Hi, we keep losing orders from small firms that build dispensing and inspection machines. They want a ready-made two-axis stage: a long enclosed linear module on the machine bed, with a short one riding across it. Travel is 760 mm by 250 mm, with 5 kg on top, 1 m/s on both axes and about 1 g of acceleration. It runs one shift and moves about a quarter of that time. The bearings should last 5,000 km on the long axis. It must come back to the same spot within 0.01 mm, and the axes must be square within 0.05 mm over the short travel. These machines make fine dry dust, which has to stay out of the works. A power cut at full speed mustn't break anything.

It has to fit a space 1200 mm long, 450 mm across and 200 mm high, moving parts included, and weigh no more than 25 kg. The bed has holes for M6 screws from below on a 25 mm grid. Fixtures on top use four M5 screws on 50 x 68 mm, plus two 5 mm pins, one midway along each 50 mm side. The drives sit in the customer's cabinet on 230 V, and the stage has to unplug from it.

I expect 300 a year. We'd sell it for about 6,500 euros without the cabinet, so it should cost us under 4,000. We're a small machining and sheet-metal shop. There's no money for moulds or press tools on this one, and other tooling only pays if the rest of our stage range can use it too. Our mill won't take a piece a metre long, but the gantry router will.

The designer's answer:

**What has to move, and what has to stop**

The long axis, X, carries the whole short module, Y. I estimate 7.3 kg for the X carriage with the Y body, 1.3 kg for the Y carriage and 0.2 kg of moving chain. With the 5 kg payload, X moves 13.8 kg and Y 6.3 kg. One g then takes 13.8 × 9.8 = 135 N and 6.3 × 9.8 = 62 N. If the stage moves a quarter of the time and every move is all acceleration, the effective force is half of that: 68 N and 31 N.

The harder case is stopping. At 1 m/s X holds ½ × 13.8 × 1² = 6.9 J, and any room for stopping is added to both ends of a body that may be 1200 mm long.

**A drive that fits the width**

A ball screw is the cheap, stiff choice. On Y, with the servo in line, it needs 250 mm of stroke, 104 mm over the guide blocks, two 20 mm bearing seats and about 120 mm for coupling and servo. That makes 514 mm against a limit of 450. On X, a 20 mm screw of 20 mm lead must turn at 3,000 rpm. With 950 mm between supports, and the usual fifth kept in hand against whirling, it may turn at only about 15.1 × 10⁷ × 17.5 / 950² = 2,900 rpm. A steeper lead cures that. Folding the servo back beside Y would save the width, but it adds a belt to a screw that already wears. A belt is fast and cheap, but I estimate 15 N of friction, which can act either way. Even a stiff belt (0.5 MN per unit strain) then stretches 15 × 500 / 500,000 = 0.015 mm over half a metre, and I need 0.01 mm.

So both axes get iron-core linear motors. They cost more than a screw, and I have to save elsewhere. The X motor gives 165 N lasting and 594 N peak, the Y motor 54.5 N and 181.5 N. The lasting forces are ample; the peaks are set by the ends of the strokes.

The price of an iron core is its pull on the magnets, which I estimate at 1.5 kN on X and 0.5 kN on Y. The X blocks therefore carry about 375 N each, on average, all the time. Y at the end of its stroke shifts only 6.3 × 9.8 × 0.131 = 8 N m, or 48 N a block across rails 85 mm apart, so no block is unloaded in normal running. Miniature rails are enough: size 12 on X, size 9 on Y, with four long blocks each. On X the saddle has two beams, 22 mm deep with its plate, over blocks 108 mm apart. They keep the pull from tipping the blocks onto their end balls.

**Bodies from shared profiles**

An X base milled from solid starts as 133 × 48 × 1040 mm, or 18 kg of aluminium, and two thirds of it becomes chips. The cost aim rules that out. Bases and side covers are extruded in 6063-T6, with dies that the rest of the range can share. Each base is faced underneath, and standing on that face it gets its rail, magnet and scale seats in one set-up, X on the gantry router. That matters because the motor's air gap is only 0.6 mm.

End caps, end blocks, saddles, tables, lids and adapter are milled from 6061-T6. Brackets, tray and shelf are laser-cut and bent from stainless 304. The rollers are turned from acetal. Nothing needs a mould.

Position comes from a magnetic tape on the base wall and a 1 µm read head. It costs less than an optical scale and tolerates dust. The gap is 0.8 mm, and play leaves it between 0.35 and 1.25 mm; the head reads from 0.1 to 1.5.

**Keeping dust out of a moving slot**

Bellows that fold to a sixth are 50 mm long when shut, so Y would need 250 + 104 + 2 × 50 = 454 mm before any end caps, against a limit of 450. A flat strip only makes the carriage 8 mm longer than its blocks. I use 0.1 mm full-hard stainless 301, which is magnetic, held down at both edges by flexible magnets in the covers. Inside the carriage, rollers lift it over the table's web and press it back. Bent to a 20 mm radius it sees 190,000 × 0.05 / 20 = 475 MPa, about half its yield. But 5,000 km is 6.6 million full strokes, and each bends it both ways, so its fatigue life has to be worked out before release. One end is forked and clamped last, so hole play puts no tension in the strip. Felt wipers close the lid's ends.

**Joining the two modules squarely**

Bolted straight onto the X table, the 388 mm Y base would stand on only 114 mm. A 275 × 104 × 12 mm adapter widens the support, and its rear edge carries the X chain's bracket and the Y chain's shelf. It costs 12 mm of height and, with its windows, about 0.6 kg.

Dowels alone don't make the axes square. Two holes 95 mm apart, each in a 0.05 mm position zone, can turn Y by 250 × 0.05 / 95 = 0.13 mm over its stroke. So Y is squared about one 6 mm dowel and screwed down from above. Only then is the adapter drilled and reamed for the second dowel, through the hole in the Y base.

**The last millimetres**

On X a limit switch trips 1 mm past the stroke, with 11.5 mm left before the buffers. Stopping there takes 6.9 / 0.0115 = 600 N, just over the motor's peak, so friction has to help. That leaves almost nothing in hand, and a late switch ends on the buffers.

Y has only 4.5 mm between the end of its stroke and the strip clamp's screws. Its limit sensor trips 20 mm early, and the drive brakes to 0.25 m/s within 16 mm: 6.3 × (1 − 0.25²) / (2 × 0.016) = 185 N, again just over the peak. Toward that end the carriage then goes no faster.

Without power, a pair of polyurethane buffers takes the whole blow, about 2 kN. On Y it acts 22.5 mm above the end block's seat, with the screws 5 mm from its heel, so each M4 sees 2,000 × 22.5 / 5 / 2 = 4.5 kN. A stainless A2-70 screw yields at 8.78 × 450 = 3.95 kN. These screws are therefore class 12.9, which yields at 9.5 kN, and the end cap behind the block takes a share.

**Cables**

Each carriage has a 5 mm motor cable and a 4 mm feedback cable. All four and an earth lead run through the X chain, each in its own lane. The chains' 25 mm radius is only five diameters of the motor cable, so I need chain cable rated for four. The table's cable holes are slit and the chain's crossbars snap open, so cables are laid in sideways with both plugs on. They end in M12 connectors on a bracket beside the base.

**Building and servicing it**

Rails, scale and blocks go on first. The saddle, with coil and sensors, is fitted before any motor magnets are in the base. Then the first magnet tracks are laid, the saddle is rolled over them, and the rest go where it stood. End blocks, covers, caps and table follow, then rollers, strip and lid. Y is squared on the adapter before it is closed. Tray, brackets and chains come last, and the cables, plugged in before the tables go on, are laid into the chains.

There are no grease ports. For service the lid and the strip's forked end are loosened, and the blocks are greased through the slot with a bent nozzle. On X the upper chain's shelf has to come off first, because it covers two of the lid's screws. That is slower than a nipple.

**Check against the brief**

- Travel: met, 760 × 250 mm.
- Payload, speed and acceleration: the forces suffice on both axes. Missed in the last 20 mm at each end of Y, where the approach is held to 0.25 m/s. The drive must be set up for this. To lift that limit, the Y module must grow before release by about 22 mm at each end, to 445 mm over its caps, so that the sensor can trip past the stroke: at peak force the stop takes 3.15 / 181.5 = 0.0174 m, and the rest covers the sensor's delay, longer buffers and my estimate of the mass. That adds mass to X, whose own stop has almost nothing in hand, so the X base must grow by a few millimetres too. How the upper chain lies has to be worked out along with this, so that no two of its links press into each other anywhere in the stroke. The present module has the same chain on the same pins, so it has to be tested for this too.
- Duty: met on force, 68 of 165 N and 31 of 54.5 N. Those ratings presume a heat sink, so how warm the coils get in their closed modules is still to be worked out.
- Bearing life: I estimate 7,000 km on X; to be tested.
- Repeatability and squareness: to be measured on each stage.
- Dust: to be tested.
- Power cut: to be tested. The Y buffers have the least in hand: I estimate that they give 3.2 mm, and at 3.5 mm the lid meets the strip clamp's screws. That is too close for an estimate, so the longer Y module must get longer buffers too.
- Size: met. Length is 1055 mm, which leaves 145 mm for the cabinet's plugs. Width is 401 mm over the Y caps, and about 410 with the upper chain's bend at the right-hand end. The work face is at 164 mm, but the chain behind it stands 10 mm higher, and its arch a few more. That is within the 200 mm, but a wide fixture must stay clear of it.
- Mass: estimated at 22.5 kg; to be weighed.
- Bed and fixtures: met. Sixteen M6 threads lie 100 mm apart at 125 mm pitch, and the work face has the M5 and pin pattern asked for.
- Supply and unplugging: met for power and signals, with 230 V motors and five connectors; missed for the earth. The model still has the cabinet's earth wire under a screw on the X base, and that does not unplug. The earth must come in through the earth contacts of the two power plugs, which close first and open last, or the wire needs a plug of its own. The bond from their sockets through the bracket to the base is still to be measured.
- Tooling: met; only profile dies, shared with the range.
- Cost: not costed; parts and work must be priced for 300 a year, against the 4,000 euros, before release. Extruded bodies, miniature rails and magnetic scales serve it; the linear motors work against it.

The longer bodies and buffers that I ask for above are not in the model yet: it still has the Y module at 401 mm over its caps and the X base at its shorter length.

design.py (build123d, millimetres) builds the pieces and their assembly, and ends with product, the parts list, where each made piece names the folder of its shop programs. Its other words: bodies: what moves as one, the first standing still; joins: how the copies of a body hold; joints: a tree, each at 0 in the pose drawn; loops: pins that close a linkage; cables: drawn only; order: each copy with the way it comes from, and how far; show: about six seconds of the product at work; bends: pressed aside as the other moves; carries: the load of its use; yearly: how many are made in a year; spec: the ratings, loads, sizes and flows of such a product; drives: what moves each axis; tools: tool points with their payload; tolerances: datums, sizes and fits that matter, by piece. Part 1 of 3:

FILE: design.py
"""Two-axis linear module stage: two strip-sealed linear motor modules, crossed."""

import math
from types import SimpleNamespace

from build123d import *


# A module's own axes: u along its travel from the middle of its base, v across (+v is the chain's side), z up from its underside.

# ISO 261 coarse threads, with their tap drills, ISO 273 clearance holes, counterbores and ISO 10642 countersinks
PITCH = {3: 0.5, 4: 0.7, 5: 0.8, 6: 1.0}
CLEARANCE = {3: 3.4, 4: 4.5, 5: 5.5, 6: 6.6}
COUNTERBORE = {3: 6.5, 4: 7.5, 5: 9, 6: 11}
COUNTERSINK = {3: 6.72, 4: 8.96}
CAP_HEAD = {3: 5.5, 4: 7, 5: 8.5, 6: 10}
KEY = {3: 2.5, 4: 3, 5: 4, 6: 5}
RUN_OUT = 3  # pitches drilled under a blind thread
EDGE, LEAD_IN = 0.5, 0.3  # chamfers on caps and lids, and on dowel holes

# Iron-core linear motors
COIL_HEIGHT, AIR_GAP, TRACK_HEIGHT, BACK_IRON = 28.4, 0.6, 9.7, 5.2
MOTOR_STACK = COIL_HEIGHT + AIR_GAP + TRACK_HEIGHT
POLE_PITCH, MOTOR_HOLE_PITCH = 16, 64
SADDLE_PLATE, COIL_SCREW_SEAT, NOTCH_HALF, NOTCH_PAST, HORN_HALF, HORN_PAST = 8.3, 3, 13, 3, 20.5, 6
COIL_SOCKET, MOTOR_PLUG, PLUG_TONGUE, CORE_BACK = (11, 9, 12), (10, 9, 14.2), (7, 7, 8), 0.4

# What keeps each carriage in line: a fence against the master blocks, and two dowels under the table
FENCE_THICK, FENCE_DROP, POST_CORNER = 1.7, 3, 4
TABLE_DOWEL, TABLE_DOWEL_DEPTH, TABLE_DOWEL_INSET = 4, 5.5, 3.7

# Encoder and sensor board
HEAD_LENGTH, HEAD_WIDTH, HEAD_HEIGHT, HEAD_HOLES, HEAD_LEAD = 22, 16, 17, 14, 4
HEAD_BAY_V, HEAD_BAY_CORNER = 40, 6.5  # the back of the read head's bay in the lower saddle
HEAD_GAP = 0.8  # screw play, tape and seats leave 0.35 to 1.25; the head reads from 0.1 to 1.5
SCALE_WIDTH, SCALE_THICK, SCALE_DROP, SCALE_LEDGE, RECESS_R, LEAD_SLOT = 10, 1.5, 9, 1, 3, (14, 6)
BOARD_LENGTH, BOARD_WIDTH, BOARD_THICK, BOARD_HOLES, BOARD_HOLE_D, SPACER = 18, 45, 1.6, 36, 3.2, 25
FEEDBACK_PLUG, ENCODER_PLUG, THERMISTOR_PLUG, LIMIT_PLUG = (-4.5, 4), (4.5, -8.5), (4.5, 1.8), (4.5, 8.9)  # JST SH, keyed

# Ends of the strokes, at 1 m/s with the payload
# X: a limit switch trips 1 past the stroke, and the motor's peak force and friction stop 13.8 kg in the 11.5 that remain to the buffers.
# Y has only 4.5 between stroke and strip clamp. So its limit sensor trips 20 before the stroke's end, the drive brakes to 0.25 m/s within 16,
# and goes no faster toward that end; the buffers stand 1 past the stroke.
# Without power a pair of buffers takes it all: X 6.9 J in 6.8 of its 9 free millimetres, Y 3.2 J in 3.2 of its 3.5, each with 2 kN.
LIMIT_PAST, SLOW_ZONE, LIMIT_MAGNET, LIMIT_SENSOR_HEIGHT, LID_RELIEF = 1, 20, (30, 5, 1.5), 10, (4, 2)
BUFFER_D, BUFFER_STUD, BUFFER_Z, BLOCK_FOOT = 16, 8, 43, 15

# Cables, and their lanes across the saddle
MOTOR_CABLE, CABLE_D, LEAD_D, THERMISTOR_LEAD, GRIP = 5, 4, 3, 2, 0.88  # clamps squeeze them to this share
ENCODER_LANE, MOTOR_LANE, LIMIT_LANE, FEEDBACK_LANE = -9, -3, 3.2, 6.8
CABLE_HOLE, SLEEVE_D, SLEEVE_LENGTH, DUCT_START = 6.2, 6.4, 10, -9
SADDLE_CLAMP, SADDLE_CLAMP_HOLES = (9, 39, 6.5), 30

# Side slot for M3 nuts
SLOT_MOUTH, SLOT_LIP, SLOT_ROOM, SIDE_GROOVE = 3.3, 1.5, 6, 0.8
NUT_LENGTH, NUT_WIDTH, NUT_THICK, NUT_HOLES = 25.4, 5.6, 2, 19

# Strip seal
COVER_TOP, COVER_SIDE = 3, 2.5
STRIP_THICK, STRIP_RADIUS = 0.1, 20
STRIP_TAKE_UP, GLIDE_THICK = 1.5, 0.25  # a forked end takes up the length, so it is clamped without pull; its crest then brushes a glide tape with 1 N
SEAL_WIDTH, SEAL_THICK, SEAL_INSET = 3, 1.2, 3.2
PIN_D, PIN_PLAY, PIN_FLOAT, PIN_SLOT, ROLLER_BORE, ROLLER_RIDE, WIPER_THICK, WIPER_SQUEEZE = 3, 0.02, 1, 3.2, 3.1, 0.5, 1, 0.25
RIDE, LID_WALL, LID_CORNER, LID_SEAM, INSIDE_R = 1, 2, 3.5, 0.2, 3.2
SIDE_SCREW_Z, SIDE_SCREW_PITCH, SIDE_THREAD = 7.5, 30, 6.5

# The lower module
X = SimpleNamespace(
    name="X", length=1040, half=67.5, base_half=66.5, height=62, seam=38, slot_z=29, slot_depth=4.6, groove=(5.5, 10), shoulder=4,
    strip=74, strip_ends=(-520, 465), stroke=760, mid=-17.5, at=-112,
    lid=(72, 57), top=79, bar=(48, 38), lid_screw=(56, 47), cap_screws=[(61.5, 6)], cap_half=67.5, cap_corner=4,
    floor=7, wall=58.5, wall_top=48, mouth=31, roof=4,
    coil=(151, 55), coil_at=9, coil_rows=(-10, 10), track=192, tracks=5,
    rail=(12, 8), rail_v=42.5, rail_seat=19, rail_length=970, rail_pitch=25, rail_web=3.5,  # MGN12 rail
    block=(45.4, 27, 13), block_lift=3, block_holes=(20, 20), block_thread=3.5, block_u=54,  # MGN12H block
    saddle=(75, 55.5), leg=(15, 29), post=(15.5, 17), neck=30, table_screw=(20.6, 23.5, 5), rib_screw_v=18,
    web=26, window=15, cable_holes=(12.2, 4.4), cable_z=67, roller=(10, 25), rollers=(2, 3), lift_u=31.5, press_u=63.5,
    end_screw=6, block_screw_v=48.5, buffer=20, buffer_v=38, foot_screw=5, scale=830, park=300, flag_u=-20,
)

# The upper module
Y = SimpleNamespace(
    name="Y", length=388, half=52, base_half=52, height=60, seam=31, slot_z=26.5, slot_depth=4.1, groove=(7, 17), shoulder=1,
    strip=54, strip_ends=(-194, 194), stroke=250, mid=0, at=6,
    lid=(56, 40), top=73, bar=(35, 28), lid_screw=(40.5, 32), cap_screws=[(47, 16.5), (33, 5.5)], cap_half=52.5, cap_corner=3,
    floor=6, wall=46, wall_top=41, mouth=21, roof=2.5,
    coil=(87, 45), coil_at=8.5, coil_rows=(0,), track=128, tracks=3,
    rail=(9, 6.5), rail_v=33.5, rail_seat=20.5, rail_length=365, rail_pitch=20, rail_web=3,  # MGN9 rail
    block=(39.9, 20, 10), block_lift=2, block_holes=(16, 15), block_thread=3, block_u=32,  # MGN9H block
    saddle=(48, 43.7), leg=(12, 23.3), post=(9, 10.5), neck=20, table_screw=(13.3, 15, 4), rib_screw_v=9,
    web=18, window=8.5, cable_holes=(5.8, -5.8), cable_z=64.1, roller=(8, 27.5), rollers=(1, 2), lift_u=22.5, press_u=48.5,
    end_screw=4, block_screw_v=39.5, buffer=10, buffer_v=32.5, foot_screw=4, scale=290, park=120,
    flag_u=0,
)

for m in (X, Y):
    m.coil_seat = m.floor + MOTOR_STACK
    m.saddle_top = m.coil_seat + SADDLE_PLATE
    m.block_top = m.rail_seat + m.block[2]
    m.track_width = m.coil[1] - 4
    m.datum = m.rail_v - m.rail[0] / 2
    m.coil_end = m.coil_at - m.coil[0] / 2
    m.board_u = m.coil_end - 1 - BOARD_LENGTH / 2
    m.board_z = m.coil_seat - SPACER - BOARD_THICK
    m.clamp_u = m.coil_end + SADDLE_CLAMP[0] / 2 - 0.5
    m.fence = m.rail_v + m.block[1] / 2
    m.foot_v = m.rail_v + (m.rail[0] + COUNTERBORE[m.foot_screw]) / 2
    m.foot_seat = m.rail_seat - m.foot_screw - 1.5
    m.scale_z = m.coil_seat - SCALE_DROP
    m.head_v = -(m.wall + SCALE_LEDGE - SCALE_THICK - HEAD_GAP - HEAD_WIDTH / 2)
    m.under = m.height + RIDE
    m.web_top = m.height + m.roller[0] - 0.5
    m.lid_top = m.top - 1
    m.ear = (m.press_u + 4, m.lid[1] - 5)
    m.ceiling = m.lid_top - m.roof
    m.lift_z = m.height + m.roller[0] / 2
    m.press_z = m.lift_z + STRIP_THICK + ROLLER_RIDE
    m.ear_top = m.press_z + PIN_D / 2
    m.ramp_u = m.press_u + math.sqrt(ROLLER_RIDE * (2 * STRIP_RADIUS - m.roller[0] - ROLLER_RIDE))
    m.lug = (m.lift_u + 3.5, m.rollers[0] * m.roller[1] / 2 + 0.3)
    m.lug_top = m.lift_z + 3
    m.duct_top = m.cable_z + MOTOR_CABLE / 2 + 0.1
    m.table_seat = m.web_top - m.table_screw[2] - 0.2
    m.post_thread = m.table_screw[2] + 5.5
    m.block_shoulder = m.height - COVER_TOP - 3.5

# End caps (thickness, height), clamps and the fixed cover
X_NEAR_CAP, X_FAR_CAP, Y_RIGHT_CAP, Y_LEFT_CAP, CAP_FOOT_CORNER, CAP_THREAD = (5, 63), (10, 70), (5, 61), (8, 62), 2, 12.5
X_PLATE, X_CLAMP, X_CLAMP_HOLES = 3, (15, 78), 40
X_FAR_CLAMP, X_FAR_CLAMP_HOLES = (9, 82), 42
X_TOP_COVER, X_TOP_COVER_SCREW = (54, 78), 491
Y_CLAMP, Y_CLAMP_THICK, Y_CLAMP_HOLES = (10, 76), 2, 27
PLATE_CORNER, SMALL_CORNER, WIPER_CORNER = 1.5, 1, 0.5
TAIL_BLOCK, TAIL_OVERHANG, CLAMP_THREAD, RAIL_THREAD, BLOCK_THREAD, COVER_THREAD = 44, 14, 10.5, 6.5, 11.5, 7.5
X_CLAMP_U = X.strip_ends[0] + X_CLAMP[0] / 2
X_FAR_CLAMP_U = X.strip_ends[1] - X_FAR_CLAMP[0] / 2
TAIL_U = X.strip_ends[1] - X_FAR_CLAMP[0] + TAIL_BLOCK / 2
X_TOP_COVER_U = X.length / 2 - X_TOP_COVER[0] / 2 - 0.3
Y_CLAMP_U = Y.strip_ends[1] - Y_CLAMP[0] / 2
X_COVER_HOLES, X_COVER_SCREW_V, X_COVER_SEAT = (-440, -260, -80, 80, 260, 440), 62, 54
Y_COVER_SCREW = (177, 36)
BED_HOLE_PITCH, BED_HOLE_V, BED_HOLE_ROWS, BED_THREAD = 125, 50, 8, 10  # blind M6 from below on a 25 grid; between them holes for M5 from above
BED_DOWELS = 700  # two 6 H7, each between an M6 and an M5 hole

# Work face: M5 threads and 5 H7 dowel holes
WORK_HOLES, WORK_THREAD, WORK_DOWEL, WORK_DOWEL_DEPTH = (25, 34), 7, 5, 6

# Adapter plate, with its middle ADAPTER_X to the right of the lower module's
ADAPTER, ADAPTER_X, ADAPTER_EDGE_HOLES, UPPER_X = (275, 104, 12), 5, (-128, -80, -65, 65, 80, 128), -6
ADAPTER_BOLT, ADAPTER_DOWEL, DOWEL_D, DOWEL_DEPTH, DOWEL_SLOT, ADAPTER_SEAT = (41, 47.5), 26, 6, 7, 9, 5.5
UPPER_BOLTS, UPPER_DOWELS = (-116, -72.5, 72.5, 116), (-100, 100)  # the upper module is squared about the first dowel; the second's hole is then drilled and reamed through its base
ADAPTER_WINDOWS, ADAPTER_WINDOW_HALF = ((-118, -68), (-37, 27), (62, 118)), 26

# Sheet work, bent to an inner radius of one thickness
SHEET, Y_BRACKET_SHEET = 1.2, 2
FLAG_PLATE, FLAG_BLADE, FLAG_STEP, FLAG_REACH, FLAG_DROP, FLAG_CORNER = (40, 8.4), 13, 6.6, 19, 32.5, 2
TRAY_ENDS, TRAY_WIDTH, TRAY_LIP, TRAY_HOLE, TRAY_CORNER = (-483, 464), 70, 14, (10, 57.5), 3
TRAY_TABS, EARTH_TAB, TRAY_TAB, TRAY_WALL = (-330, 50, 440), 395, 30, 34
SHELF_ENDS, SHELF_WIDTH, SHELF_LIP, SHELF_Z = (-68, 126), 63, 10.5, 78.5
Y_BRACKET_ENDS, Y_BRACKET_ROOT, Y_BRACKET_ARM, Y_BRACKET_REACH, Y_BRACKET_LIP = (-25, 35), 17, (-11, 18), 75, 10
Y_BRACKET_SCREW_Z, Y_BRACKET_TOP, Y_BRACKET_DROP = 9, 4, 8
Y_BRACKET_WINDOW, Y_BRACKET_KEYWAY = (9.5, 12), 3.5
X_BRACKET_WIDTH, X_BRACKET_LEG, X_BRACKET_TOP, X_BRACKET_NOTCH = 58, 17, 5, (16, -9)
STUD_HOLE, STUD_LENGTH = 3, 18

# Socket bracket with five M12 connectors (IEC 61076-2-111 and -101). Each is moulded shut onto its cable and goes in from behind
PANEL_SHEET, PANEL_ENDS, PANEL_FOOT = 2.5, (472, 518), 490
PANEL_OUTLINE = [(0, 0.5, 0), (61, 0.5, 2), (61, 15, 8), (39, 37, 8), (0, 37, 0)]
SOCKET_D, SOCKET_HOLE, SOCKET_THREAD, SOCKET_BODY, SOCKET_LENGTH, SOCKET_BOOT, SOCKET_NUT = 12, 12.2, 14, 14, 24, (9, 7), (16, 3)
SOCKET_PITCH, SOCKET_MIDDLE, SOCKET_LOW = 18, 33, 9.5

# Earth screws M4, in threads that are masked from the anodising, and clips for the switch leads
X_EARTH_Z, Y_EARTH_U = 21.5, -35
LUG_D, LUG_HOLE, LUG_THICK, LUG_LENGTH, LUG_BARREL, TOOTHED_WASHER = 8, 4.3, 0.8, 14, 5, 0.5
LEAD_CLIPS, CLIP_FOOT = range(-300, 500, 185), 1

Y_NUTS = (-10, 16, 42)  # for the user's switches; their screws stand out and bear lightly on the slot's floor
SWITCH_REACH = X.stroke / 2 + LIMIT_PAST + FLAG_BLADE / 2
SWITCHES = tuple(X.mid + X.flag_u + s for s in (-SWITCH_REACH, -X.stroke / 2 + 30, SWITCH_REACH))  # limit, home, limit
LIMIT_MAGNETS = tuple(end * (Y.stroke / 2 - SLOW_ZONE + LIMIT_MAGNET[0] / 2) for end in (-1, 1))  # north and south outward, in the wall opposite the scale
X_NUTS = sorted([*SWITCHES, *TRAY_TABS])

# Drag chains, 15 x 40 inside, radius 25
LINK_PITCH, LINK_HEIGHT, LINK_WIDTH, LINK_INSIDE, LINK_PIN, LINK_TURN = 20, 20, 48, 40, 8, 46
END_LINK, END_CHEEK, END_HOLE, END_HOLES, END_PAD = 28, 10.5, 21, 30, 4
CABLE_CLAMP, CLAMP_LANE, LINK_LANE, DIVIDER = (8, 38, 6.5), 4.7, 6.6, 1  # each cable has a lane of its own
CHAIN_CABLES = {-2: CABLE_D, -1: MOTOR_CABLE, 0: CABLE_D, 1: MOTOR_CABLE, 2: CABLE_D}  # Y feedback, Y motor, earth, X motor, X feedback

# Where the modules stand
CROSS = X_NEAR_CAP[0] + X.length / 2 + X.at
ADAPTER_BACK = CROSS + ADAPTER[1] / 2
EDGE_HOLE_Z = X.top + ADAPTER[2] / 2
X.place = Location((0, X_NEAR_CAP[0] + X.length / 2, 0), (0, 0, 90))
Y.place = Location((UPPER_X, CROSS, X.top + ADAPTER[2]))
X.carriage, Y.carriage = X.place * Pos(X.at, 0, 0), Y.place * Pos(Y.at, 0, 0)
X.on, X.moves, Y.on, Y.moves = "bed", "X carriage", "X carriage", "Y carriage"

# A chain starts at its fixed pin and runs along its own x; reach and rise lead to its moving pin. The first links lie still over the whole stroke.
X_CHAIN_PIN, Y_CHAIN_PIN = (-108, 961), (-41, 496)
Y_BRACKET_FLOOR = X.top + ADAPTER[2] + Y.height + Y_BRACKET_SCREW_Z - Y_BRACKET_DROP + Y_BRACKET_SHEET
X.chain = SimpleNamespace(links=51, still=24, reach=508, rise=40, camber=-4, power=-1, way=-1, end_up=-1,
                          place=Location((*X_CHAIN_PIN, SHEET + LINK_HEIGHT / 2), (0, 0, -90)))
Y.chain = SimpleNamespace(links=16, still=3, reach=64, rise=Y_BRACKET_FLOOR - SHELF_Z - SHEET, camber=20, power=10, way=1, end_up=1,
                          place=Location((*Y_CHAIN_PIN, SHELF_Z + SHEET + LINK_HEIGHT / 2)))
X_BRACKET_X = ADAPTER_X + (ADAPTER_EDGE_HOLES[0] + ADAPTER_EDGE_HOLES[1]) / 2
X_BRACKET_HOLES = ADAPTER_EDGE_HOLES[1] - ADAPTER_EDGE_HOLES[0]
X_BRACKET_DROP = EDGE_HOLE_Z - (SHEET + LINK_HEIGHT + X.chain.rise)
SHELF_HOLES = [ADAPTER_X + x for x in ADAPTER_EDGE_HOLES[2:4]]

# The way that a screw's head or a hole's mouth looks
UP, DOWN, RIGHT, LEFT, BACK, FRONT = (0, 0, 0), (180, 0, 0), (0, 90, 0), (0, -90, 0), (-90, 0, 0), (90, 0, 0)
STANDING = (Align.CENTER, Align.CENTER, Align.MIN)
HANGING = (Align.CENTER, Align.CENTER, Align.MAX)


# ---------------------------------------------------------------- patterns

def row(count, pitch, middle=0):
    return [middle + (k - (count - 1) / 2) * pitch for k in range(count)]


def four(u, v):
    return [(-u, -v), (u, -v), (u, v), (-u, v)]


def across(u, pitch):
    return [(u, -pitch / 2), (u, pitch / 2)]


def level(spots, z, looking=UP):
    return [Location((u, v, z), looking) for u, v in spots]


def both_flanks(us, v, z):
    return [Location((u, side * v, z), looking) for side, looking in ((1, BACK), (-1, FRONT)) for u in us]


def rail_hole_count(m):
    return (m.rail_length - 10) // m.rail_pitch + 1


def rail_holes(m):
    return [(u, v) for v in (-m.rail_v, m.rail_v) for u in row(rail_hole_count(m), m.rail_pitch, m.mid)]


def foot_holes(m):
    """Between rail and wall, where a driver reaches them from above while the covers are off."""
    us = row(BED_HOLE_ROWS - 1, BED_HOLE_PITCH, X.mid) if m is X else [x + ADAPTER_X - UPPER_X for x in UPPER_BOLTS]
    return [spot for u in us for spot in across(u, 2 * m.foot_v)]


def foot_dowels(m):
    return [(u, m.foot_v) for u in (row(2, BED_DOWELS, X.mid) if m is X else [x + ADAPTER_X - UPPER_X for x in UPPER_DOWELS])]


def segment_holes(m):
    return [spot for u in row(m.track // MOTOR_HOLE_PITCH, MOTOR_HOLE_PITCH) for spot in across(u, m.track_width - 9)]


def track_holes(m):
    return [(middle + u, v) for middle in row(m.tracks, m.track, m.mid) for u, v in segment_holes(m)]


def end_block_holes(m):
    return [spot for u in ((X_CLAMP_U, TAIL_U + TAIL_OVERHANG / 2) if m is X else (-Y_CLAMP_U, Y_CLAMP_U)) for spot in across(u, 2 * m.block_screw_v)]


def cap_holes(m):
    return [(side * v, z) for v, z in m.cap_screws for side in (-1, 1)]


def base_end_holes(m):
    return [Location((end * m.length / 2, v, z), looking) for end, looking in ((1, RIGHT), (-1, LEFT)) for v, z in cap_holes(m)]


def y_cover_screws(v):
    return both_flanks(row(2, 2 * Y_COVER_SCREW[0]), v, Y_COVER_SCREW[1])


def table_holes(m):
    u, v, _ = m.table_screw
    return across(-u, 2 * v) + across(u, 2 * m.rib_screw_v)


def table_dowels(m):
    return across(m.table_screw[0], 2 * (m.neck - TABLE_DOWEL_INSET))


def cable_ways(m):
    return [Location((u, m.lid[1], m.cable_z), BACK) for u in m.cable_holes]


def block_holes(m):
    return [(u + a, v + b) for u, v in four(m.block_u, m.rail_v) for a, b in four(m.block_holes[0] / 2, m.block_holes[1] / 2)]


def coil_holes(m):
    return [(u, v) for u in row(2, MOTOR_HOLE_PITCH, m.coil_at) for v in m.coil_rows]


def sensor_sides(m):
    """The read head's side, and on Y the limit sensor's."""
    return (-1,) if m is X else (-1, 1)


def head_holes(m, *sides):
    return [(u, -side * m.head_v) for side in sides for u in row(2, HEAD_HOLES)]


def clamp_holes(m):
    return across(m.clamp_u, SADDLE_CLAMP_HOLES)


def board_holes(m):
    return across(m.board_u, BOARD_HOLES)


def side_holes(m, side, out=0):
    """The two screws of a flag or bracket in a side bar."""
    z = m.height + (Y_BRACKET_SCREW_Z if m is Y and side > 0 else SIDE_SCREW_Z)
    return [Location((u, side * (m.lid[1] + out), z), BACK if side > 0 else FRONT) for u in row(2, SIDE_SCREW_PITCH, m.flag_u)]


def earth_points(m):
    """On X: the cabinet's earth wire and the upper base's lead, both through the tray, and the socket bracket's two screws."""
    if m is X:
        return [Location((u, X.base_half, X_EARTH_Z), BACK) for middle in (EARTH_TAB, PANEL_FOOT) for u in row(2, NUT_HOLES, middle)]
    return [Location((Y_EARTH_U, Y.base_half - SIDE_GROOVE, sum(Y.groove) / 2), BACK)]


def strip_holes(m):
    """u, pitch and screw of each clamp."""
    if m is X:
        return [(X_CLAMP_U, X_CLAMP_HOLES, 4), (X_FAR_CLAMP_U, X_FAR_CLAMP_HOLES, 3)]
    return [(u, Y_CLAMP_HOLES, 4) for u in (-Y_CLAMP_U, Y_CLAMP_U)]


X_COVER_SPOTS = [spot for u in X_COVER_HOLES for spot in across(u, 2 * X_COVER_SCREW_V)]
BED_SPOTS = [spot for u in row(BED_HOLE_ROWS, BED_HOLE_PITCH, X.mid) for spot in across(u, 2 * BED_HOLE_V)]
DOWEL_SPOTS = across(ADAPTER_DOWEL, 2 * ADAPTER_BOLT[1])
ADAPTER_BOLT_SPOTS = [(-v - ADAPTER_X, u) for u, v in four(*ADAPTER_BOLT)]
PILOT_SPOT, CLOCKING_SPOT = [(-v - ADAPTER_X, u) for u, v in DOWEL_SPOTS]
UPPER_BOLT_SPOTS = [spot for x in UPPER_BOLTS for spot in across(x, 2 * Y.foot_v)]
UPPER_DOWEL_SPOTS = [(x, Y.foot_v) for x in UPPER_DOWELS]
X_BLOCK_TAPS = [(0, X_CLAMP_HOLES, 4)]
TAIL_TAPS = [(X_FAR_CLAMP_U - TAIL_U, X_FAR_CLAMP_HOLES, 3), (X_TOP_COVER_SCREW - TAIL_U, X_CLAMP_HOLES, 4)]
Y_BLOCK_TAPS = [(0, Y_CLAMP_HOLES, 4)]
SOCKETS = [(SOCKET_MIDDLE + a * SOCKET_PITCH, SOCKET_LOW + b * SOCKET_PITCH) for a, b in ((-1, 0), (1, 0), (0, 0), (0, 1), (-1, 1))]  # X and Y signals, X and Y power, switches
ALL_TABS = sorted([*TRAY_TABS, EARTH_TAB])
CHAIN_GROOVES = [(lane * CLAMP_LANE, d, GRIP * d) for lane, d in CHAIN_CABLES.items() if d > CABLE_D] + [(0, 5 * CLAMP_LANE, GRIP * CABLE_D)]  # middle, width, depth
SADDLE_GROOVES = [(MOTOR_LANE, MOTOR_CABLE, GRIP * MOTOR_CABLE), (FEEDBACK_LANE, CABLE_D, GRIP * CABLE_D), (0, LEAD_D + 1 - 2 * ENCODER_LANE, GRIP * LEAD_D)]
TRAY_STUDS = [(X_CHAIN_PIN[1] + END_HOLE - X.place.position.Y, v) for v in row(2, END_HOLES, -X_CHAIN_PIN[0] - X.base_half)]
TRAY_HOLES = [(TRAY_ENDS[0] + TRAY_HOLE[0], TRAY_HOLE[1])]
SHELF_STUDS = [(Y_CHAIN_PIN[0] - END_HOLE, v) for v in row(2, END_HOLES, Y_CHAIN_PIN[1] - ADAPTER_BACK)]
X_BRACKET_STUDS = [(u, X_CHAIN_PIN[1] - X.chain.reach + END_HOLE - ADAPTER_BACK) for u in row(2, END_HOLES, X_CHAIN_PIN[0] - X_BRACKET_X)]
Y_BRACKET_STUDS = [(Y_CHAIN_PIN[0] + Y.chain.reach - END_HOLE, v) for v in row(2, END_HOLES, Y_CHAIN_PIN[1] - CROSS - Y.lid[1])]
Y_BRACKET_LIP_HOLE = Location((Y_BRACKET_ARM[0] + 5, Y_BRACKET_REACH, Y_BRACKET_LIP - Y_BRACKET_DROP - 3.5), BACK)


# ---------------------------------------------------------------- outlines: corners (a, b) or (a, b, radius)

def oblong(u0, u1, v0, v1, radius=0):
    return [(u0, v0, radius), (u1, v0, radius), (u1, v1, radius), (u0, v1, radius)]


def centred(length, width, radius=0):
    return oblong(-length / 2, length / 2, -width / 2, width / 2, radius)


def both_sides(half):
    return half + [(-a, *rest) for a, *rest in reversed(half)]


def all_quarters(quarter):
    return both_sides([(a, -b, *rest) for a, b, *rest in reversed(quarter)] + quarter)


def base_section(m, stock=0):
    """The extrusion, with stock on its underside and on the seats of track, rails and scale. Its inside is"""
    side, lip, seat, rib = m.base_half, m.half - COVER_SIDE, m.rail_seat, m.rail_seat + 1.4
    pad = m.track_width / 2
    mouth, room = SLOT_MOUTH / 2, SLOT_ROOM / 2
    slot = [(side, -mouth), (side - SLOT_LIP, -mouth), (side - SLOT_LIP, -room), (side - m.slot_depth, -room)]
    return both_sides([
        (side, -2 * stock, stock), (side, m.groove[0]), (side - SIDE_GROOVE, m.groove[0] + SIDE_GROOVE), (side - SIDE_GROOVE, m.groove[1] - SIDE_GROOVE), (side, m.groove[1]),
        *[(v, m.slot_z + z) for v, z in slot], *[(v, m.slot_z - z) for v, z in reversed(slot)],
        (side, m.seam, 0.5), (lip, m.seam), (lip, m.wall_top, 0.5), (m.wall - stock, m.wall_top), *[(m.wall - stock, seat + 4), (m.wall, seat + 3)] * (stock > 0),
        (m.wall, seat - 1, 0.5), (m.wall - 2, seat - 1, 0.5), (m.wall - 2, seat + stock), (m.datum + stock, seat + stock), (m.datum + stock, rib),
        (m.datum - 2, rib, 0.5), (m.datum - 2, m.floor - 0.5), (pad, m.floor - 0.5), (pad, m.floor + stock)])


def cover_section(m):
    lip, under, seal = m.half - COVER_SIDE, m.height - COVER_TOP, m.mouth + SEAL_INSET
    near, far = seal - SEAL_WIDTH / 2 - 0.1, seal + SEAL_WIDTH / 2 + 0.1
    boss = [(m.wall - 1.5, under, 1), (m.wall - 1.5, m.wall_top, 0.5), (lip + 0.2, m.wall_top), (lip + 0.2, m.seam + 0.3), (m.half, m.seam + 0.3, 0.5)]
    plain = [(lip, under, 1), (lip, m.seam), (m.half, m.seam, 0.5)]
    return [(m.half, m.height, m.shoulder), (far, m.height), (far, m.height - SEAL_THICK), (near, m.height - SEAL_THICK), (near, m.height),
            (m.mouth, m.height, 0.5), (m.mouth, under, 0.5), *(boss if m is X else plain)]


def cap_outline(m, height):
    return both_sides([(m.cap_half - CAP_FOOT_CORNER, 0), (m.cap_half, CAP_FOOT_CORNER), (m.cap_half, height - m.cap_corner), (m.cap_half - m.cap_corner, height)])


def end_block_outline(m):
    arch, side, shoulder, tongue = m.datum + 0.5, m.saddle[1] + 1, m.block_shoulder, m.mouth - 0.5
    return both_sides([(arch, m.rail_seat + 8, 5.5), (arch, m.rail_seat), (side, m.rail_seat), (side, shoulder), (tongue, shoulder, 5.5), (tongue, m.height)])


def wall_recesses(m):
    """Ledges that place the scale and the limit magnets: middle, length, v of the back, z of the ledge."""
    magnets = [(u, LIMIT_MAGNET[0], m.wall + LIMIT_MAGNET[2], m.wall_top - LIMIT_MAGNET[1]) for u in LIMIT_MAGNETS if m is Y]
    return [(m.mid, m.scale, -m.wall - SCALE_LEDGE, m.scale_z - SCALE_WIDTH / 2), *magnets]


def overhang_outline(m):
    return oblong(0.5 - m.mouth, m.mouth - 0.5, m.block_shoulder, m.height)


def saddle_outline(m, back=None):
    """Its corners meet the buffers; between them two horns carry the board."""
    u, v = m.saddle
    notch, horn = m.coil_end + NOTCH_PAST, m.board_u - HORN_PAST
    end = [(-u, HORN_HALF - horn - u, 6.5), (horn, HORN_HALF, 1), (horn, NOTCH_HALF, 1), (notch, NOTCH_HALF, 6.5)]
    return oblong(-u, u, -v, back or v) + end + [(a, -b, radius) for a, b, radius in reversed(end)]


def in_each_quarter(outline):
    return [[(a * u, b * v, radius) for u, v, radius in outline] for a, b in four(1, 1)]


def saddle_legs(m):
    """On X they run through as two beams, which keep the blocks level under the magnets' pull; one has a bay for the read head"""
    if m is X:
        (u, v), (bay, inner) = m.saddle, m.leg
        return [oblong(-u, u, inner, m.fence + FENCE_THICK), both_sides([(u, -inner), (u, -v), (bay, -v), (bay, -HEAD_BAY_V, HEAD_BAY_CORNER)])]
    return [oblong(end * m.leg[0], end * m.saddle[0], *sides) for end in (-1, 1) for sides in ((-m.saddle[1], -m.leg[1]), (m.leg[1], m.fence + FENCE_THICK))]


def saddle_fences(m):
    return [oblong(end * m.leg[0], end * m.saddle[0], m.fence, m.fence + FENCE_THICK) for end in (-1, 1)]


def saddle_posts(m):
    """Two posts with the cables between them, and a rib that has the dowels."""
    (u, v), step = m.post, m.web - 0.5
    outer = [(step, m.lug[1], INSIDE_R), (*m.lug, 0), (m.lug[0], m.neck, 0), (u, m.neck, 0)]
    posts, ends = in_each_quarter([(u, v, POST_CORNER), (step, v, 0), *outer]), in_each_quarter(outer)
    return [posts[0], posts[3], ends[2] + ends[1][::-1]]


def pin_slots(u, reach):
    return [oblong(*row(2, PIN_SLOT, end * u), -reach, reach) for end in (-1, 1)]


def saddle_lugs(m):
    return in_each_quarter(oblong(m.web + 0.1, m.lug[0], m.lug[1], m.neck))


def lead_slots(m):
    start = LEAD_SLOT[1] / 2 - m.head_v - HEAD_LEAD
    return [oblong(*row(2, LEAD_SLOT[1]), side * start, side * (start - LEAD_SLOT[0]), 2.7) for side in sensor_sides(m)]


def table_outline(m):
    return all_quarters([(m.web, m.bar[1], INSIDE_R), (m.ear[0], m.bar[1], 1), (*m.ear, 2), (m.bar[0], m.ear[1], INSIDE_R), (m.bar[0], m.lid[1])])


def table_bars(m):
    u, v = m.bar
    return [[(-u, side * v, LID_CORNER), (u, side * v, LID_CORNER), (u, side * m.lid[1]), (-u, side * m.lid[1])] for side in (-1, 1)]


def table_core(m):
    return all_quarters([(m.web, m.bar[1], INSIDE_R), (*m.bar, LID_CORNER), (m.bar[0], m.lid[1])])


def table_duct(m):
    return oblong(-m.window, m.window, DUCT_START, m.bar[1] + 2, INSIDE_R)


def cable_slits(m):
    return [oblong(*row(2, MOTOR_CABLE, u), m.neck, m.lid[1]) for u in m.cable_holes]


def lid_outline(m):
    u, v = m.bar[0] + LID_SEAM, m.bar[1] - LID_SEAM
    return all_quarters([(*m.lid, LID_CORNER), (u, m.lid[1]), (u, v, LID_CORNER)])


def lid_room(m):
    return centred(2 * (m.lid[0] - LID_WALL), 2 * (m.lid[1] - LID_WALL), INSIDE_R)


def lid_channel(m):
    return centred(2 * (m.lid[0] - LID_WALL), 2 * (m.bar[1] + 1), 2.2)


def adapter_windows():
    return [oblong(u0, u1, -ADAPTER_WINDOW_HALF, ADAPTER_WINDOW_HALF, 8) for u0, u1 in ADAPTER_WINDOWS]


def clocking_slot():
    return oblong(*row(2, DOWEL_SLOT, CLOCKING_SPOT[0]), *row(2, DOWEL_D, CLOCKING_SPOT[1]), 2.7)


def strip_ramp(m):
    """Angle and straight length of the strip between a pressing roller and a lifting roller."""
    run, drop = m.ramp_u - m.lift_u, 2 * STRIP_RADIUS - m.roller[0]
    straight = math.sqrt(run ** 2 + drop ** 2 - 4 * STRIP_RADIUS ** 2)
    return math.atan2(run, drop) - math.atan2(straight, 2 * STRIP_RADIUS), straight


def strip_line(m):
    lead = STRIP_RADIUS * math.tan(strip_ramp(m)[0] / 2)
    low = m.height + STRIP_THICK / 2
    high = low + m.roller[0]
    return [(m.strip_ends[0], low), (m.at - m.ramp_u + lead, low), (m.at - m.lift_u - lead, high),
            (m.at + m.lift_u + lead, high), (m.at + m.ramp_u - lead, low), (m.strip_ends[1] - STRIP_TAKE_UP, low)]


def strip_forks(m, shift=0):
    u, pitch, size = strip_holes(m)[1]
    r, end = CLEARANCE[size] / 2, m.strip_ends[1] - STRIP_TAKE_UP + shift
    root = u - r - STRIP_TAKE_UP + shift
    return [[(end, v - r), (root, v - r, PLATE_CORNER), (root, v + r, PLATE_CORNER), (end, v + r)] for v in row(2, pitch)]


# The middle lines (v, z) of the bent pieces; v = 0 is the face that they are screwed to
MID = SHEET / 2
FLAG_LINE = [(MID, FLAG_PLATE[1] / 2), (MID, MID - FLAG_STEP), (FLAG_REACH - MID, MID - FLAG_STEP), (FLAG_REACH - MID, -FLAG_DROP)]
TRAY_LINE = [(MID, TRAY_WALL), (MID, MID), (TRAY_WIDTH - MID, MID), (TRAY_WIDTH - MID, TRAY_LIP)]
SHELF_LINE = [(MID, SHELF_LIP), (MID, MID), (SHELF_WIDTH - MID, MID), (SHELF_WIDTH - MID, SHELF_LIP)]
X_BRACKET_LINE = [(MID, X_BRACKET_TOP), (MID, MID - X_BRACKET_DROP), (X_BRACKET_LEG, MID - X_BRACKET_DROP)]
Y_MID, PANEL_MID = Y_BRACKET_SHEET / 2, PANEL_SHEET / 2
Y_BRACKET_LINE = [(Y_MID, Y_BRACKET_TOP), (Y_MID, Y_MID - Y_BRACKET_DROP), (Y_BRACKET_REACH - Y_MID, Y_MID - Y_BRACKET_DROP),
                  (Y_BRACKET_REACH - Y_MID, Y_BRACKET_LIP - Y_BRACKET_DROP)]
PANEL_LINE = [(PANEL_ENDS[0], PANEL_MID), (PANEL_ENDS[1] - PANEL_MID, PANEL_MID), (PANEL_ENDS[1] - PANEL_MID, PANEL_OUTLINE[1][0])]  # (u, v)


def bent(line, thick=SHEET, radius=1.5 * SHEET):
    """The outline of a sheet along its middle line, whose bends have that middle radius."""
    ways = [math.atan2(b[1] - a[1], b[0] - a[0]) for a, b in zip(line, line[1:])]
    faces = []
    for side in (thick / 2, -thick / 2):
        face = []
        for (a, b), before, after in zip(line, ways[:1] + ways, ways + ways[-1:]):
            turn = math.remainder(after - before, math.tau)
            way, out = before + turn / 2, side / math.cos(turn / 2)
            face.append((a - out * math.sin(way), b + out * math.cos(way), radius - side * math.copysign(1, turn) if turn else 0))
        faces.append(face)
    return faces[0] + faces[1][::-1]


# ---------------------------------------------------------------- features

def sketch(plane, *outlines):
    """Faces from outlines, with their corner radii."""
    with BuildSketch(plane) as faces:
        for corners in outlines:
            if sum(a[0] * b[1] - b[0] * a[1] for a, b in zip(corners, corners[1:] + corners[:1])) < 0:
                corners = corners[::-1]
            Polygon(*[c[:2] for c in corners], align=None)
            for radius in {c[2] for c in corners if c[2:] and c[2]}:
                spots = [c[:2] for c in corners if c[2:] and c[2] == radius]
                fillet([v for v in faces.vertices() if any(math.dist((v.X, v.Y), s) < 1e-4 for s in spots)], radius)
    return faces.sketch


def tapped(places, size, depth, through=False):
    with Locations(*places):
        Cylinder(size / 2, depth, align=HANGING, mode=Mode.SUBTRACT)
        if not through:
            Cylinder((size - PITCH[size]) / 2, depth + RUN_OUT * PITCH[size], align=HANGING, mode=Mode.SUBTRACT)


def drilled(places, diameter, depth):
    with Locations(*places):
        Cylinder(diameter / 2, depth, align=HANGING, mode=Mode.SUBTRACT)


def lead_in(places, diameter):
    with Locations(*places):
        Cone(diameter / 2, diameter / 2 + LEAD_IN, LEAD_IN, align=HANGING, mode=Mode.SUBTRACT)


def reamed(places, diameter, depth, chamfered=True):
    if chamfered:
        lead_in(places, diameter)
    drilled(places, diameter, depth)
    drilled(places, diameter - 0.2, depth + 0.6)


def counterbored(places, size, depth):
    with Locations(*places):
        CounterBoreHole(CLEARANCE[size] / 2, COUNTERBORE[size] / 2, depth)


def countersunk(places, size):
    with Locations(*places):
        CounterSinkHole(CLEARANCE[size] / 2, COUNTERSINK[size] / 2, counter_sink_angle=90)


# ---------------------------------------------------------------- pieces that both modules have, each in its size

def base(m):
    with BuildPart() as piece:
        extrude(sketch(Plane.YZ, base_section(m)), m.length / 2, both=True)
        for u, length, v, z in wall_recesses(m):
            extrude(sketch(Plane.XY.offset(z), oblong(*row(2, length + 2 * RECESS_R, u), 0, v, RECESS_R)), m.wall_top - z, mode=Mode.SUBTRACT)
        tapped(level(rail_holes(m), m.rail_seat), 3, RAIL_THREAD)
        tapped(level(track_holes(m), m.floor), 4, m.floor, through=True)
        tapped(level(end_block_holes(m), m.rail_seat), m.end_screw, BLOCK_THREAD)
        tapped(base_end_holes(m), 4, CAP_THREAD)
        counterbored(level(foot_holes(m), m.rail_seat), m.foot_screw, m.rail_seat - m.foot_seat)
        reamed(level(foot_dowels(m), m.rail_seat), DOWEL_D, m.rail_seat)
        lead_in(level(foot_dowels(m), 0, DOWN), DOWEL_D)
        if m is X:
            tapped(earth_points(m), 4, m.base_half - m.wall, through=True)
            tapped(level(X_COVER_SPOTS, m.wall_top), 3, COVER_THREAD)
            tapped(level(BED_SPOTS, 0, DOWN), 6, BED_THREAD)
        else:
            tapped(earth_points(m), 4, SIDE_THREAD)
            tapped(y_cover_screws(m.half - COVER_SIDE), 3, m.half - COVER_SIDE - m.wall, through=True)
    return piece.part


def cover(m):
    with BuildPart() as piece:
        extrude(sketch(Plane.YZ, cover_section(m)), m.length / 2, both=True)
        if m is X:
            counterbored(level(X_COVER_SPOTS[1::2], m.height), 3, m.height - X_COVER_SEAT)
        else:
            countersunk(y_cover_screws(m.half)[:2], 3)
    return piece.part


def cap(m, thick, height):
    with BuildPart() as piece:
        extrude(sketch(Plane.YZ, cap_outline(m, height)), thick)
        chamfer(piece.faces().sort_by(Axis.X)[-1].edges(), EDGE)
        countersunk([Location((thick, v, z), RIGHT) for v, z in cap_holes(m)], 4)
    return piece.part


def end_block(m, thick, taps, overhang=0):
    """Bridges the track, and carries a strip clamp and two buffers. On Y the cap behind it shares a blow"""
    with BuildPart() as piece:
        extrude(sketch(Plane.YZ.offset(thick / 2), end_block_outline(m)), overhang - thick)
        if overhang:
            extrude(sketch(Plane.YZ.offset(-thick / 2), overhang_outline(m)), overhang)
        counterbored(level(across(overhang / 2, 2 * m.block_screw_v), m.block_shoulder), m.end_screw, m.block_shoulder - m.rail_seat - BLOCK_FOOT)
        for u, pitch, size in taps:
            if u < overhang - thick / 2:
                tapped(level(across(u, pitch), m.height), size, m.height - m.block_shoulder, through=True)
            else:
                tapped(level(across(u, pitch), m.height), size, CLAMP_THREAD)
        through = thick < 2 * CLAMP_THREAD
        tapped(level(across(overhang - thick / 2, 2 * m.buffer_v), BUFFER_Z, LEFT), 4, thick if through else CLAMP_THREAD, through)
    return piece.part


def saddle(m):
    """Stands on the four blocks with the coil beneath it; posts and rib rise through the slot"""
    with BuildPart() as piece:
        extrude(sketch(Plane.XY.offset(m.coil_seat), saddle_outline(m)), SADDLE_PLATE)
        extrude(sketch(Plane.XY.offset(m.block_top), *saddle_legs(m)), m.coil_seat - m.block_top)
        extrude(sketch(Plane.XY.offset(m.block_top), *saddle_fences(m)), -FENCE_DROP)
        extrude(sketch(Plane.XY.offset(m.coil_seat), oblong(-m.saddle[0], m.saddle[0], m.saddle[1], m.wall)), -EDGE, mode=Mode.SUBTRACT)
        extrude(sketch(Plane.XY.offset(m.saddle_top), *saddle_posts(m)), m.under - m.saddle_top)
        extrude(sketch(Plane.XY.offset(m.under), *saddle_lugs(m)), m.lug_top - m.under)
        extrude(sketch(Plane.XY.offset(m.lift_z - PIN_D / 2), *pin_slots(m.lift_u, m.neck)), m.roller[0], mode=Mode.SUBTRACT)
        extrude(sketch(Plane.XY.offset(m.coil_seat - EDGE), *lead_slots(m)), SADDLE_PLATE + EDGE, mode=Mode.SUBTRACT)
        drilled(level(block_holes(m) + head_holes(m, *sensor_sides(m)) + board_holes(m), m.saddle_top), CLEARANCE[3], m.saddle_top - m.block_top)
        counterbored(level(coil_holes(m), m.saddle_top), 5, SADDLE_PLATE - COIL_SCREW_SEAT)
        tapped(level(clamp_holes(m), m.saddle_top), 3, SADDLE_PLATE, through=True)
        tapped(level(table_holes(m), m.under), m.table_screw[2], m.post_thread)
        reamed(level(table_dowels(m), m.under), TABLE_DOWEL, TABLE_DOWEL_DEPTH)
    return piece.part


def table(m):
    """Two side bars on a web that passes under the lifted strip; four ears carry the pressing rollers and the lid.
    The cables lie in a duct under the web; they go into their holes sideways, through slits, and their sleeves lock them there."""
    with BuildPart() as piece:
        extrude(sketch(Plane.XY.offset(m.under), table_outline(m)), m.ear_top - m.under)
        extrude(sketch(Plane.XY.offset(m.ear_top), table_core(m)), m.web_top - m.ear_top)
        extrude(sketch(Plane.XY.offset(m.web_top), *table_bars(m)), m.top - m.web_top)
        extrude(sketch(Plane.XY.offset(m.ear_top), *pin_slots(m.press_u, m.ear[1])), -PIN_SLOT, mode=Mode.SUBTRACT)
        extrude(sketch(Plane.XY.offset(m.under), table_duct(m)), m.duct_top - m.under, mode=Mode.SUBTRACT)
        extrude(sketch(Plane.XY.offset(m.under), *cable_slits(m)), m.cable_z - m.under, mode=Mode.SUBTRACT)
        drilled(cable_ways(m), CABLE_HOLE, m.lid[1] - m.bar[1])
        counterbored(level(table_holes(m), m.web_top), m.table_screw[2], m.web_top - m.table_seat)
        reamed(level(table_dowels(m), m.under, DOWN), TABLE_DOWEL, m.web_top - m.under)
        tapped(level(four(*m.lid_screw), m.ear_top), 3, m.ear_top - m.under, through=True)
        tapped(side_holes(m, 1), 4, SIDE_THREAD)
        if m is X:
            tapped(level(four(*ADAPTER_BOLT), m.top), 6, m.top - m.under, through=True)
            reamed(level(DOWEL_SPOTS, m.top), DOWEL_D, DOWEL_DEPTH)
        else:
            tapped(side_holes(m, -1), 4, SIDE_THREAD)
            tapped(level(four(*WORK_HOLES), m.top), 5, WORK_THREAD)
            reamed(level(across(0, 2 * WORK_HOLES[1]), m.top), WORK_DOWEL, WORK_DOWEL_DEPTH)
    return piece.part


def lid(m):
    """Its corners seat on the ears and shut the pressing pins into their slots."""
    with BuildPart() as piece:
        extrude(sketch(Plane.XY.offset(m.under), lid_outline(m)), m.lid_top - m.under)
        chamfer(piece.faces().sort_by(Axis.Z)[-1].edges(), EDGE)
        extrude(sketch(Plane.XY.offset(m.under), lid_room(m)), m.ear_top - m.under, mode=Mode.SUBTRACT)
        extrude(sketch(Plane.XY.offset(m.ear_top), lid_channel(m)), m.ceiling - m.ear_top, mode=Mode.SUBTRACT)
        if m is Y:  # its ends pass over the strip clamps while the buffers give
            with Locations(*level([(u, 0) for u in row(2, 2 * m.lid[0] - LID_RELIEF[0])], m.under)):
                Box(LID_RELIEF[0], 2 * m.lid[1], LID_RELIEF[1], align=STANDING, mode=Mode.SUBTRACT)
        countersunk(level(four(*m.lid_screw), m.lid_top), 3)
    return piece.part


def strip(m):
    """Flat foil, drawn as it lies: sprung into the wave that travels along it inside the carriage."""
    u, pitch, size = strip_holes(m)[0]
    with BuildPart() as piece:
        extrude(sketch(Plane.XZ, bent(strip_line(m), STRIP_THICK, STRIP_RADIUS)), m.strip / 2, both=True)
        drilled(level(across(u, pitch), m.height + STRIP_THICK), CLEARANCE[size], STRIP_THICK)
        extrude(sketch(Plane.XY.offset(m.height), *strip_forks(m)), STRIP_THICK, mode=Mode.SUBTRACT)
    return piece.part


def roller(m):
    with BuildPart() as piece:
        Cylinder(m.roller[0] / 2, m.roller[1])
        Hole(ROLLER_BORE / 2)
        lead_in([Pos(0, 0, m.roller[1] / 2), Location((0, 0, -m.roller[1] / 2), DOWN)], ROLLER_BORE)
    return piece.part


def bridge(size, grooves, pitch, sunk=False):
    with BuildPart() as piece:
        Box(*size, align=STANDING)
        for v, width, depth in grooves:
            with Locations((0, v, 0)):
                Box(size[0], width, depth, align=STANDING, mode=Mode.SUBTRACT)
        if sunk:
            countersunk(level(across(0, pitch), size[2]), 3)
        else:
            drilled(level(across(0, pitch), size[2]), CLEARANCE[3], size[2])
    return piece.part


def wiper_size(m):
    return m.ceiling - m.height - STRIP_THICK + WIPER_SQUEEZE, m.strip


def plate(size, thick, radius, spots=(), screw=4, sunk=False):
    with BuildPart() as piece:
        extrude(sketch(Plane.XY, centred(*size, radius)), thick)
        if sunk:
            countersunk(level(spots, thick), screw)
        elif spots:
            drilled(level(spots, thick), CLEARANCE[screw], thick)
    return piece.part


# ---------------------------------------------------------------- made pieces

def make_x_base():
    return base(X)


def make_y_base():
    return base(Y)


def make_x_side_cover():
    return cover(X)


def make_y_side_cover():
    return cover(Y)


def make_x_near_cap():
    return cap(X, *X_NEAR_CAP)


def make_x_far_cap():
    return cap(X, *X_FAR_CAP)


def make_y_right_cap():
    return cap(Y, *Y_RIGHT_CAP)


def make_y_left_cap():
    return cap(Y, *Y_LEFT_CAP)


def make_x_end_block():
    return end_block(X, X_CLAMP[0], X_BLOCK_TAPS)


def make_x_tail_block():
    return end_block(X, TAIL_BLOCK, TAIL_TAPS, TAIL_OVERHANG)


def make_y_end_block():
    return end_block(Y, Y_CLAMP[0], Y_BLOCK_TAPS)


def make_x_saddle():
    return saddle(X)


def make_y_saddle():
    return saddle(Y)


def make_x_table():
    return table(X)


def make_y_table():
    return table(Y)


def make_x_lid():
    return lid(X)


def make_y_lid():
    return lid(Y)


def make_x_dust_strip():
    return strip(X)


def make_y_dust_strip():
    return strip(Y)


def make_x_roller():
    return roller(X)


def make_y_roller():
    return roller(Y)


def make_x_wiper():
    return plate(wiper_size(X), WIPER_THICK, WIPER_CORNER)

def make_y_wiper():
    return plate(wiper_size(Y), WIPER_THICK, WIPER_CORNER)


def make_x_strip_clamp():
    return plate(X_CLAMP, X_PLATE, PLATE_CORNER, across(0, X_CLAMP_HOLES), sunk=True)


def make_x_far_clamp():
    return plate(X_FAR_CLAMP, X_PLATE, PLATE_CORNER, across(0, X_FAR_CLAMP_HOLES), screw=3, sunk=True)


def make_x_top_cover():
    return plate(X_TOP_COVER, X_PLATE, PLATE_CORNER, across(X_TOP_COVER_SCREW - X_TOP_COVER_U, X_CLAMP_HOLES), sunk=True)


def make_y_strip_clamp():
    return plate(Y_CLAMP, Y_CLAMP_THICK, PLATE_CORNER, across(0, Y_CLAMP_HOLES))


def adapter_edge_holes():
    return both_flanks(ADAPTER_EDGE_HOLES, ADAPTER[1] / 2, ADAPTER[2] / 2)


def make_adapter_plate():
    thick = ADAPTER[2]
    with BuildPart() as piece:
        Box(*ADAPTER, align=STANDING)
        extrude(sketch(Plane.XY, *adapter_windows()), thick, mode=Mode.SUBTRACT)
        counterbored(level(ADAPTER_BOLT_SPOTS, thick), 6, thick - ADAPTER_SEAT)
        tapped(level(UPPER_BOLT_SPOTS, thick), Y.foot_screw, thick, through=True)
        reamed(level(UPPER_DOWEL_SPOTS[:1], thick), DOWEL_D, DOWEL_DEPTH)
        reamed(level(UPPER_DOWEL_SPOTS[1:], thick), DOWEL_D, DOWEL_DEPTH, chamfered=False)  # the upper base's hole leads this dowel in
        reamed(level([PILOT_SPOT], 0, DOWN), DOWEL_D, thick)
        extrude(sketch(Plane.XY, clocking_slot()), thick, mode=Mode.SUBTRACT)
        tapped(adapter_edge_holes(), 4, SIDE_THREAD)
    return piece.part


def make_flag():
    with BuildPart() as piece:
        extrude(sketch(Plane.YZ, bent(FLAG_LINE)), FLAG_BLADE / 2, both=True)
        fillet(piece.edges().filter_by(Axis.Y).group_by(Axis.Z)[0], FLAG_CORNER)
        extrude(sketch(Plane.XZ, centred(*FLAG_PLATE, SMALL_CORNER)), -SHEET)
        drilled([Location((u, SHEET, 0), BACK) for u in row(2, SIDE_SCREW_PITCH)], CLEARANCE[4], SHEET)
    return piece.part


def make_slot_nut():
    with BuildPart() as piece:
        extrude(sketch(Plane.XY, centred(NUT_LENGTH, NUT_WIDTH, SMALL_CORNER)), -NUT_THICK)
        tapped(level([(u, 0) for u in row(2, NUT_HOLES)], 0), 3, NUT_THICK, through=True)
    return piece.part


def tray_gaps():
    """The stretches between the tabs, where the inner wall is as low as the lip."""
    stops = [TRAY_ENDS[0], *(u for tab in ALL_TABS for u in row(2, TRAY_TAB, tab)), TRAY_ENDS[1]]
    return list(zip(stops[::2], stops[1::2]))


def make_x_chain_tray():
    with BuildPart() as piece:
        extrude(sketch(Plane.YZ.offset(TRAY_ENDS[0]), bent(TRAY_LINE)), TRAY_ENDS[1] - TRAY_ENDS[0])
        fillet(piece.edges().filter_by(Axis.Y).group_by(Axis.Y)[-1].group_by(Axis.Z)[-1], TRAY_CORNER)
        extrude(sketch(Plane.XZ, *[oblong(*gap, TRAY_LIP, TRAY_WALL) for gap in tray_gaps()]), -SHEET, mode=Mode.SUBTRACT)
        drilled([Location((u, SHEET, X.slot_z), BACK) for tab in TRAY_TABS for u in row(2, NUT_HOLES, tab)], CLEARANCE[3], SHEET)
        drilled([Location((u, SHEET, X_EARTH_Z), BACK) for u in row(2, NUT_HOLES, EARTH_TAB)], CLEARANCE[4], SHEET)
        drilled(level(TRAY_HOLES, SHEET), CLEARANCE[5], SHEET)
        drilled(level(TRAY_STUDS, SHEET), STUD_HOLE, SHEET)
    return piece.part


PANEL_SCREWS = [(u, -X_EARTH_Z) for u in row(2, NUT_HOLES, PANEL_FOOT)]
PANEL_HOLES = [Location((PANEL_ENDS[1], -z, v), RIGHT) for v, z in SOCKETS]


def make_socket_bracket():
    """Drawn lying on its foot"""
    with BuildPart() as piece:
        extrude(sketch(Plane.XZ, bent(PANEL_LINE, PANEL_SHEET, 1.5 * PANEL_SHEET)), X.height)
        extrude(sketch(Plane.YZ, [(-z, v, radius) for v, z, radius in PANEL_OUTLINE]), X.length, mode=Mode.INTERSECT)
        drilled(level(PANEL_SCREWS, PANEL_SHEET), CLEARANCE[4], PANEL_SHEET)
        drilled(PANEL_HOLES, SOCKET_HOLE, PANEL_SHEET)
    return piece.part


def make_y_chain_shelf():
    with BuildPart() as piece:
        extrude(sketch(Plane.YZ.offset(SHELF_ENDS[0]), bent(SHELF_LINE)), SHELF_ENDS[1] - SHELF_ENDS[0])
        drilled([Location((u, SHELF_WIDTH, EDGE_HOLE_Z - SHELF_Z), BACK) for u in SHELF_HOLES], CLEARANCE[4], SHELF_WIDTH)  # the key passes through the outer lip
        drilled(level(SHELF_STUDS, SHEET), STUD_HOLE, SHEET)
    return piece.part


def make_x_chain_bracket():
    with BuildPart() as piece:
        extrude(sketch(Plane.YZ, bent(X_BRACKET_LINE)), X_BRACKET_WIDTH / 2, both=True)
        extrude(sketch(Plane.XZ, oblong(X_BRACKET_NOTCH[0], X_BRACKET_WIDTH / 2, -X_BRACKET_DROP, X_BRACKET_NOTCH[1])), -X_BRACKET_LEG, mode=Mode.SUBTRACT)  # the lower carriage's cables pass here
        drilled([Location((u, SHEET, 0), BACK) for u in row(2, X_BRACKET_HOLES)], CLEARANCE[4], SHEET)
        drilled(level(X_BRACKET_STUDS, SHEET - X_BRACKET_DROP), STUD_HOLE, SHEET)
    return piece.part


def y_bracket_holes():
    return [Location((u, Y_BRACKET_SHEET, 0), BACK) for u in row(2, SIDE_SCREW_PITCH)]


def y_bracket_plan(first, last):
    """A wide root, and an arm that ends short of the chain's last link."""
    (a, b), (c, d) = Y_BRACKET_ENDS, Y_BRACKET_ARM
    return [(a, first), (b, first), (b, Y_BRACKET_ROOT, 3), (d, Y_BRACKET_ROOT, 1.5), (d, last), (c, last), (c, Y_BRACKET_ROOT, 5), (a, Y_BRACKET_ROOT, 3)]


def make_y_chain_bracket():
    with BuildPart() as piece:
        extrude(sketch(Plane.YZ, bent(Y_BRACKET_LINE, Y_BRACKET_SHEET, 1.5 * Y_BRACKET_SHEET)), Y.lid[0], both=True)
        extrude(sketch(Plane.XY, y_bracket_plan(-1, Y_BRACKET_REACH + 1)), Y_BRACKET_LIP, both=True, mode=Mode.INTERSECT)
        extrude(sketch(Plane.YZ, oblong(0, Y_BRACKET_WINDOW[1], -Y_BRACKET_DROP, 0)), Y_BRACKET_WINDOW[0], both=True, mode=Mode.SUBTRACT)  # the cables' way out
        with Locations((SIDE_SCREW_PITCH / 2, Y_BRACKET_REACH, 0)):
            Box(2 * Y_BRACKET_KEYWAY, 2 * Y_BRACKET_SHEET, 2 * Y_BRACKET_KEYWAY, mode=Mode.SUBTRACT)  # the key passes over the lip
        drilled(y_bracket_holes(), CLEARANCE[4], Y_BRACKET_SHEET)
        drilled([Y_BRACKET_LIP_HOLE], CLEARANCE[3], Y_BRACKET_SHEET)
        drilled(level(Y_BRACKET_STUDS, Y_BRACKET_SHEET - Y_BRACKET_DROP), STUD_HOLE, Y_BRACKET_SHEET)
    return piece.part


def make_cable_clamp():
    return bridge(CABLE_CLAMP, CHAIN_GROOVES, END_HOLES)


def make_saddle_clamp():
    """Holds the cables down on the saddle, clear of the strip, and takes their pull off the plugs"""
    return bridge(SADDLE_CLAMP, SADDLE_GROOVES, SADDLE_CLAMP_HOLES, sunk=True)


def make_sensor_board():
    with BuildPart() as piece:
        Box(BOARD_LENGTH, BOARD_WIDTH, BOARD_THICK, align=STANDING)
        drilled(level(across(0, BOARD_HOLES), BOARD_THICK), BOARD_HOLE_D, BOARD_THICK)
    return piece.part


# ---------------------------------------------------------------- bought pieces

def ball_rows(m):
    return [(v, m.rail[1] - 2.3) for v in row(2, m.rail[0])]
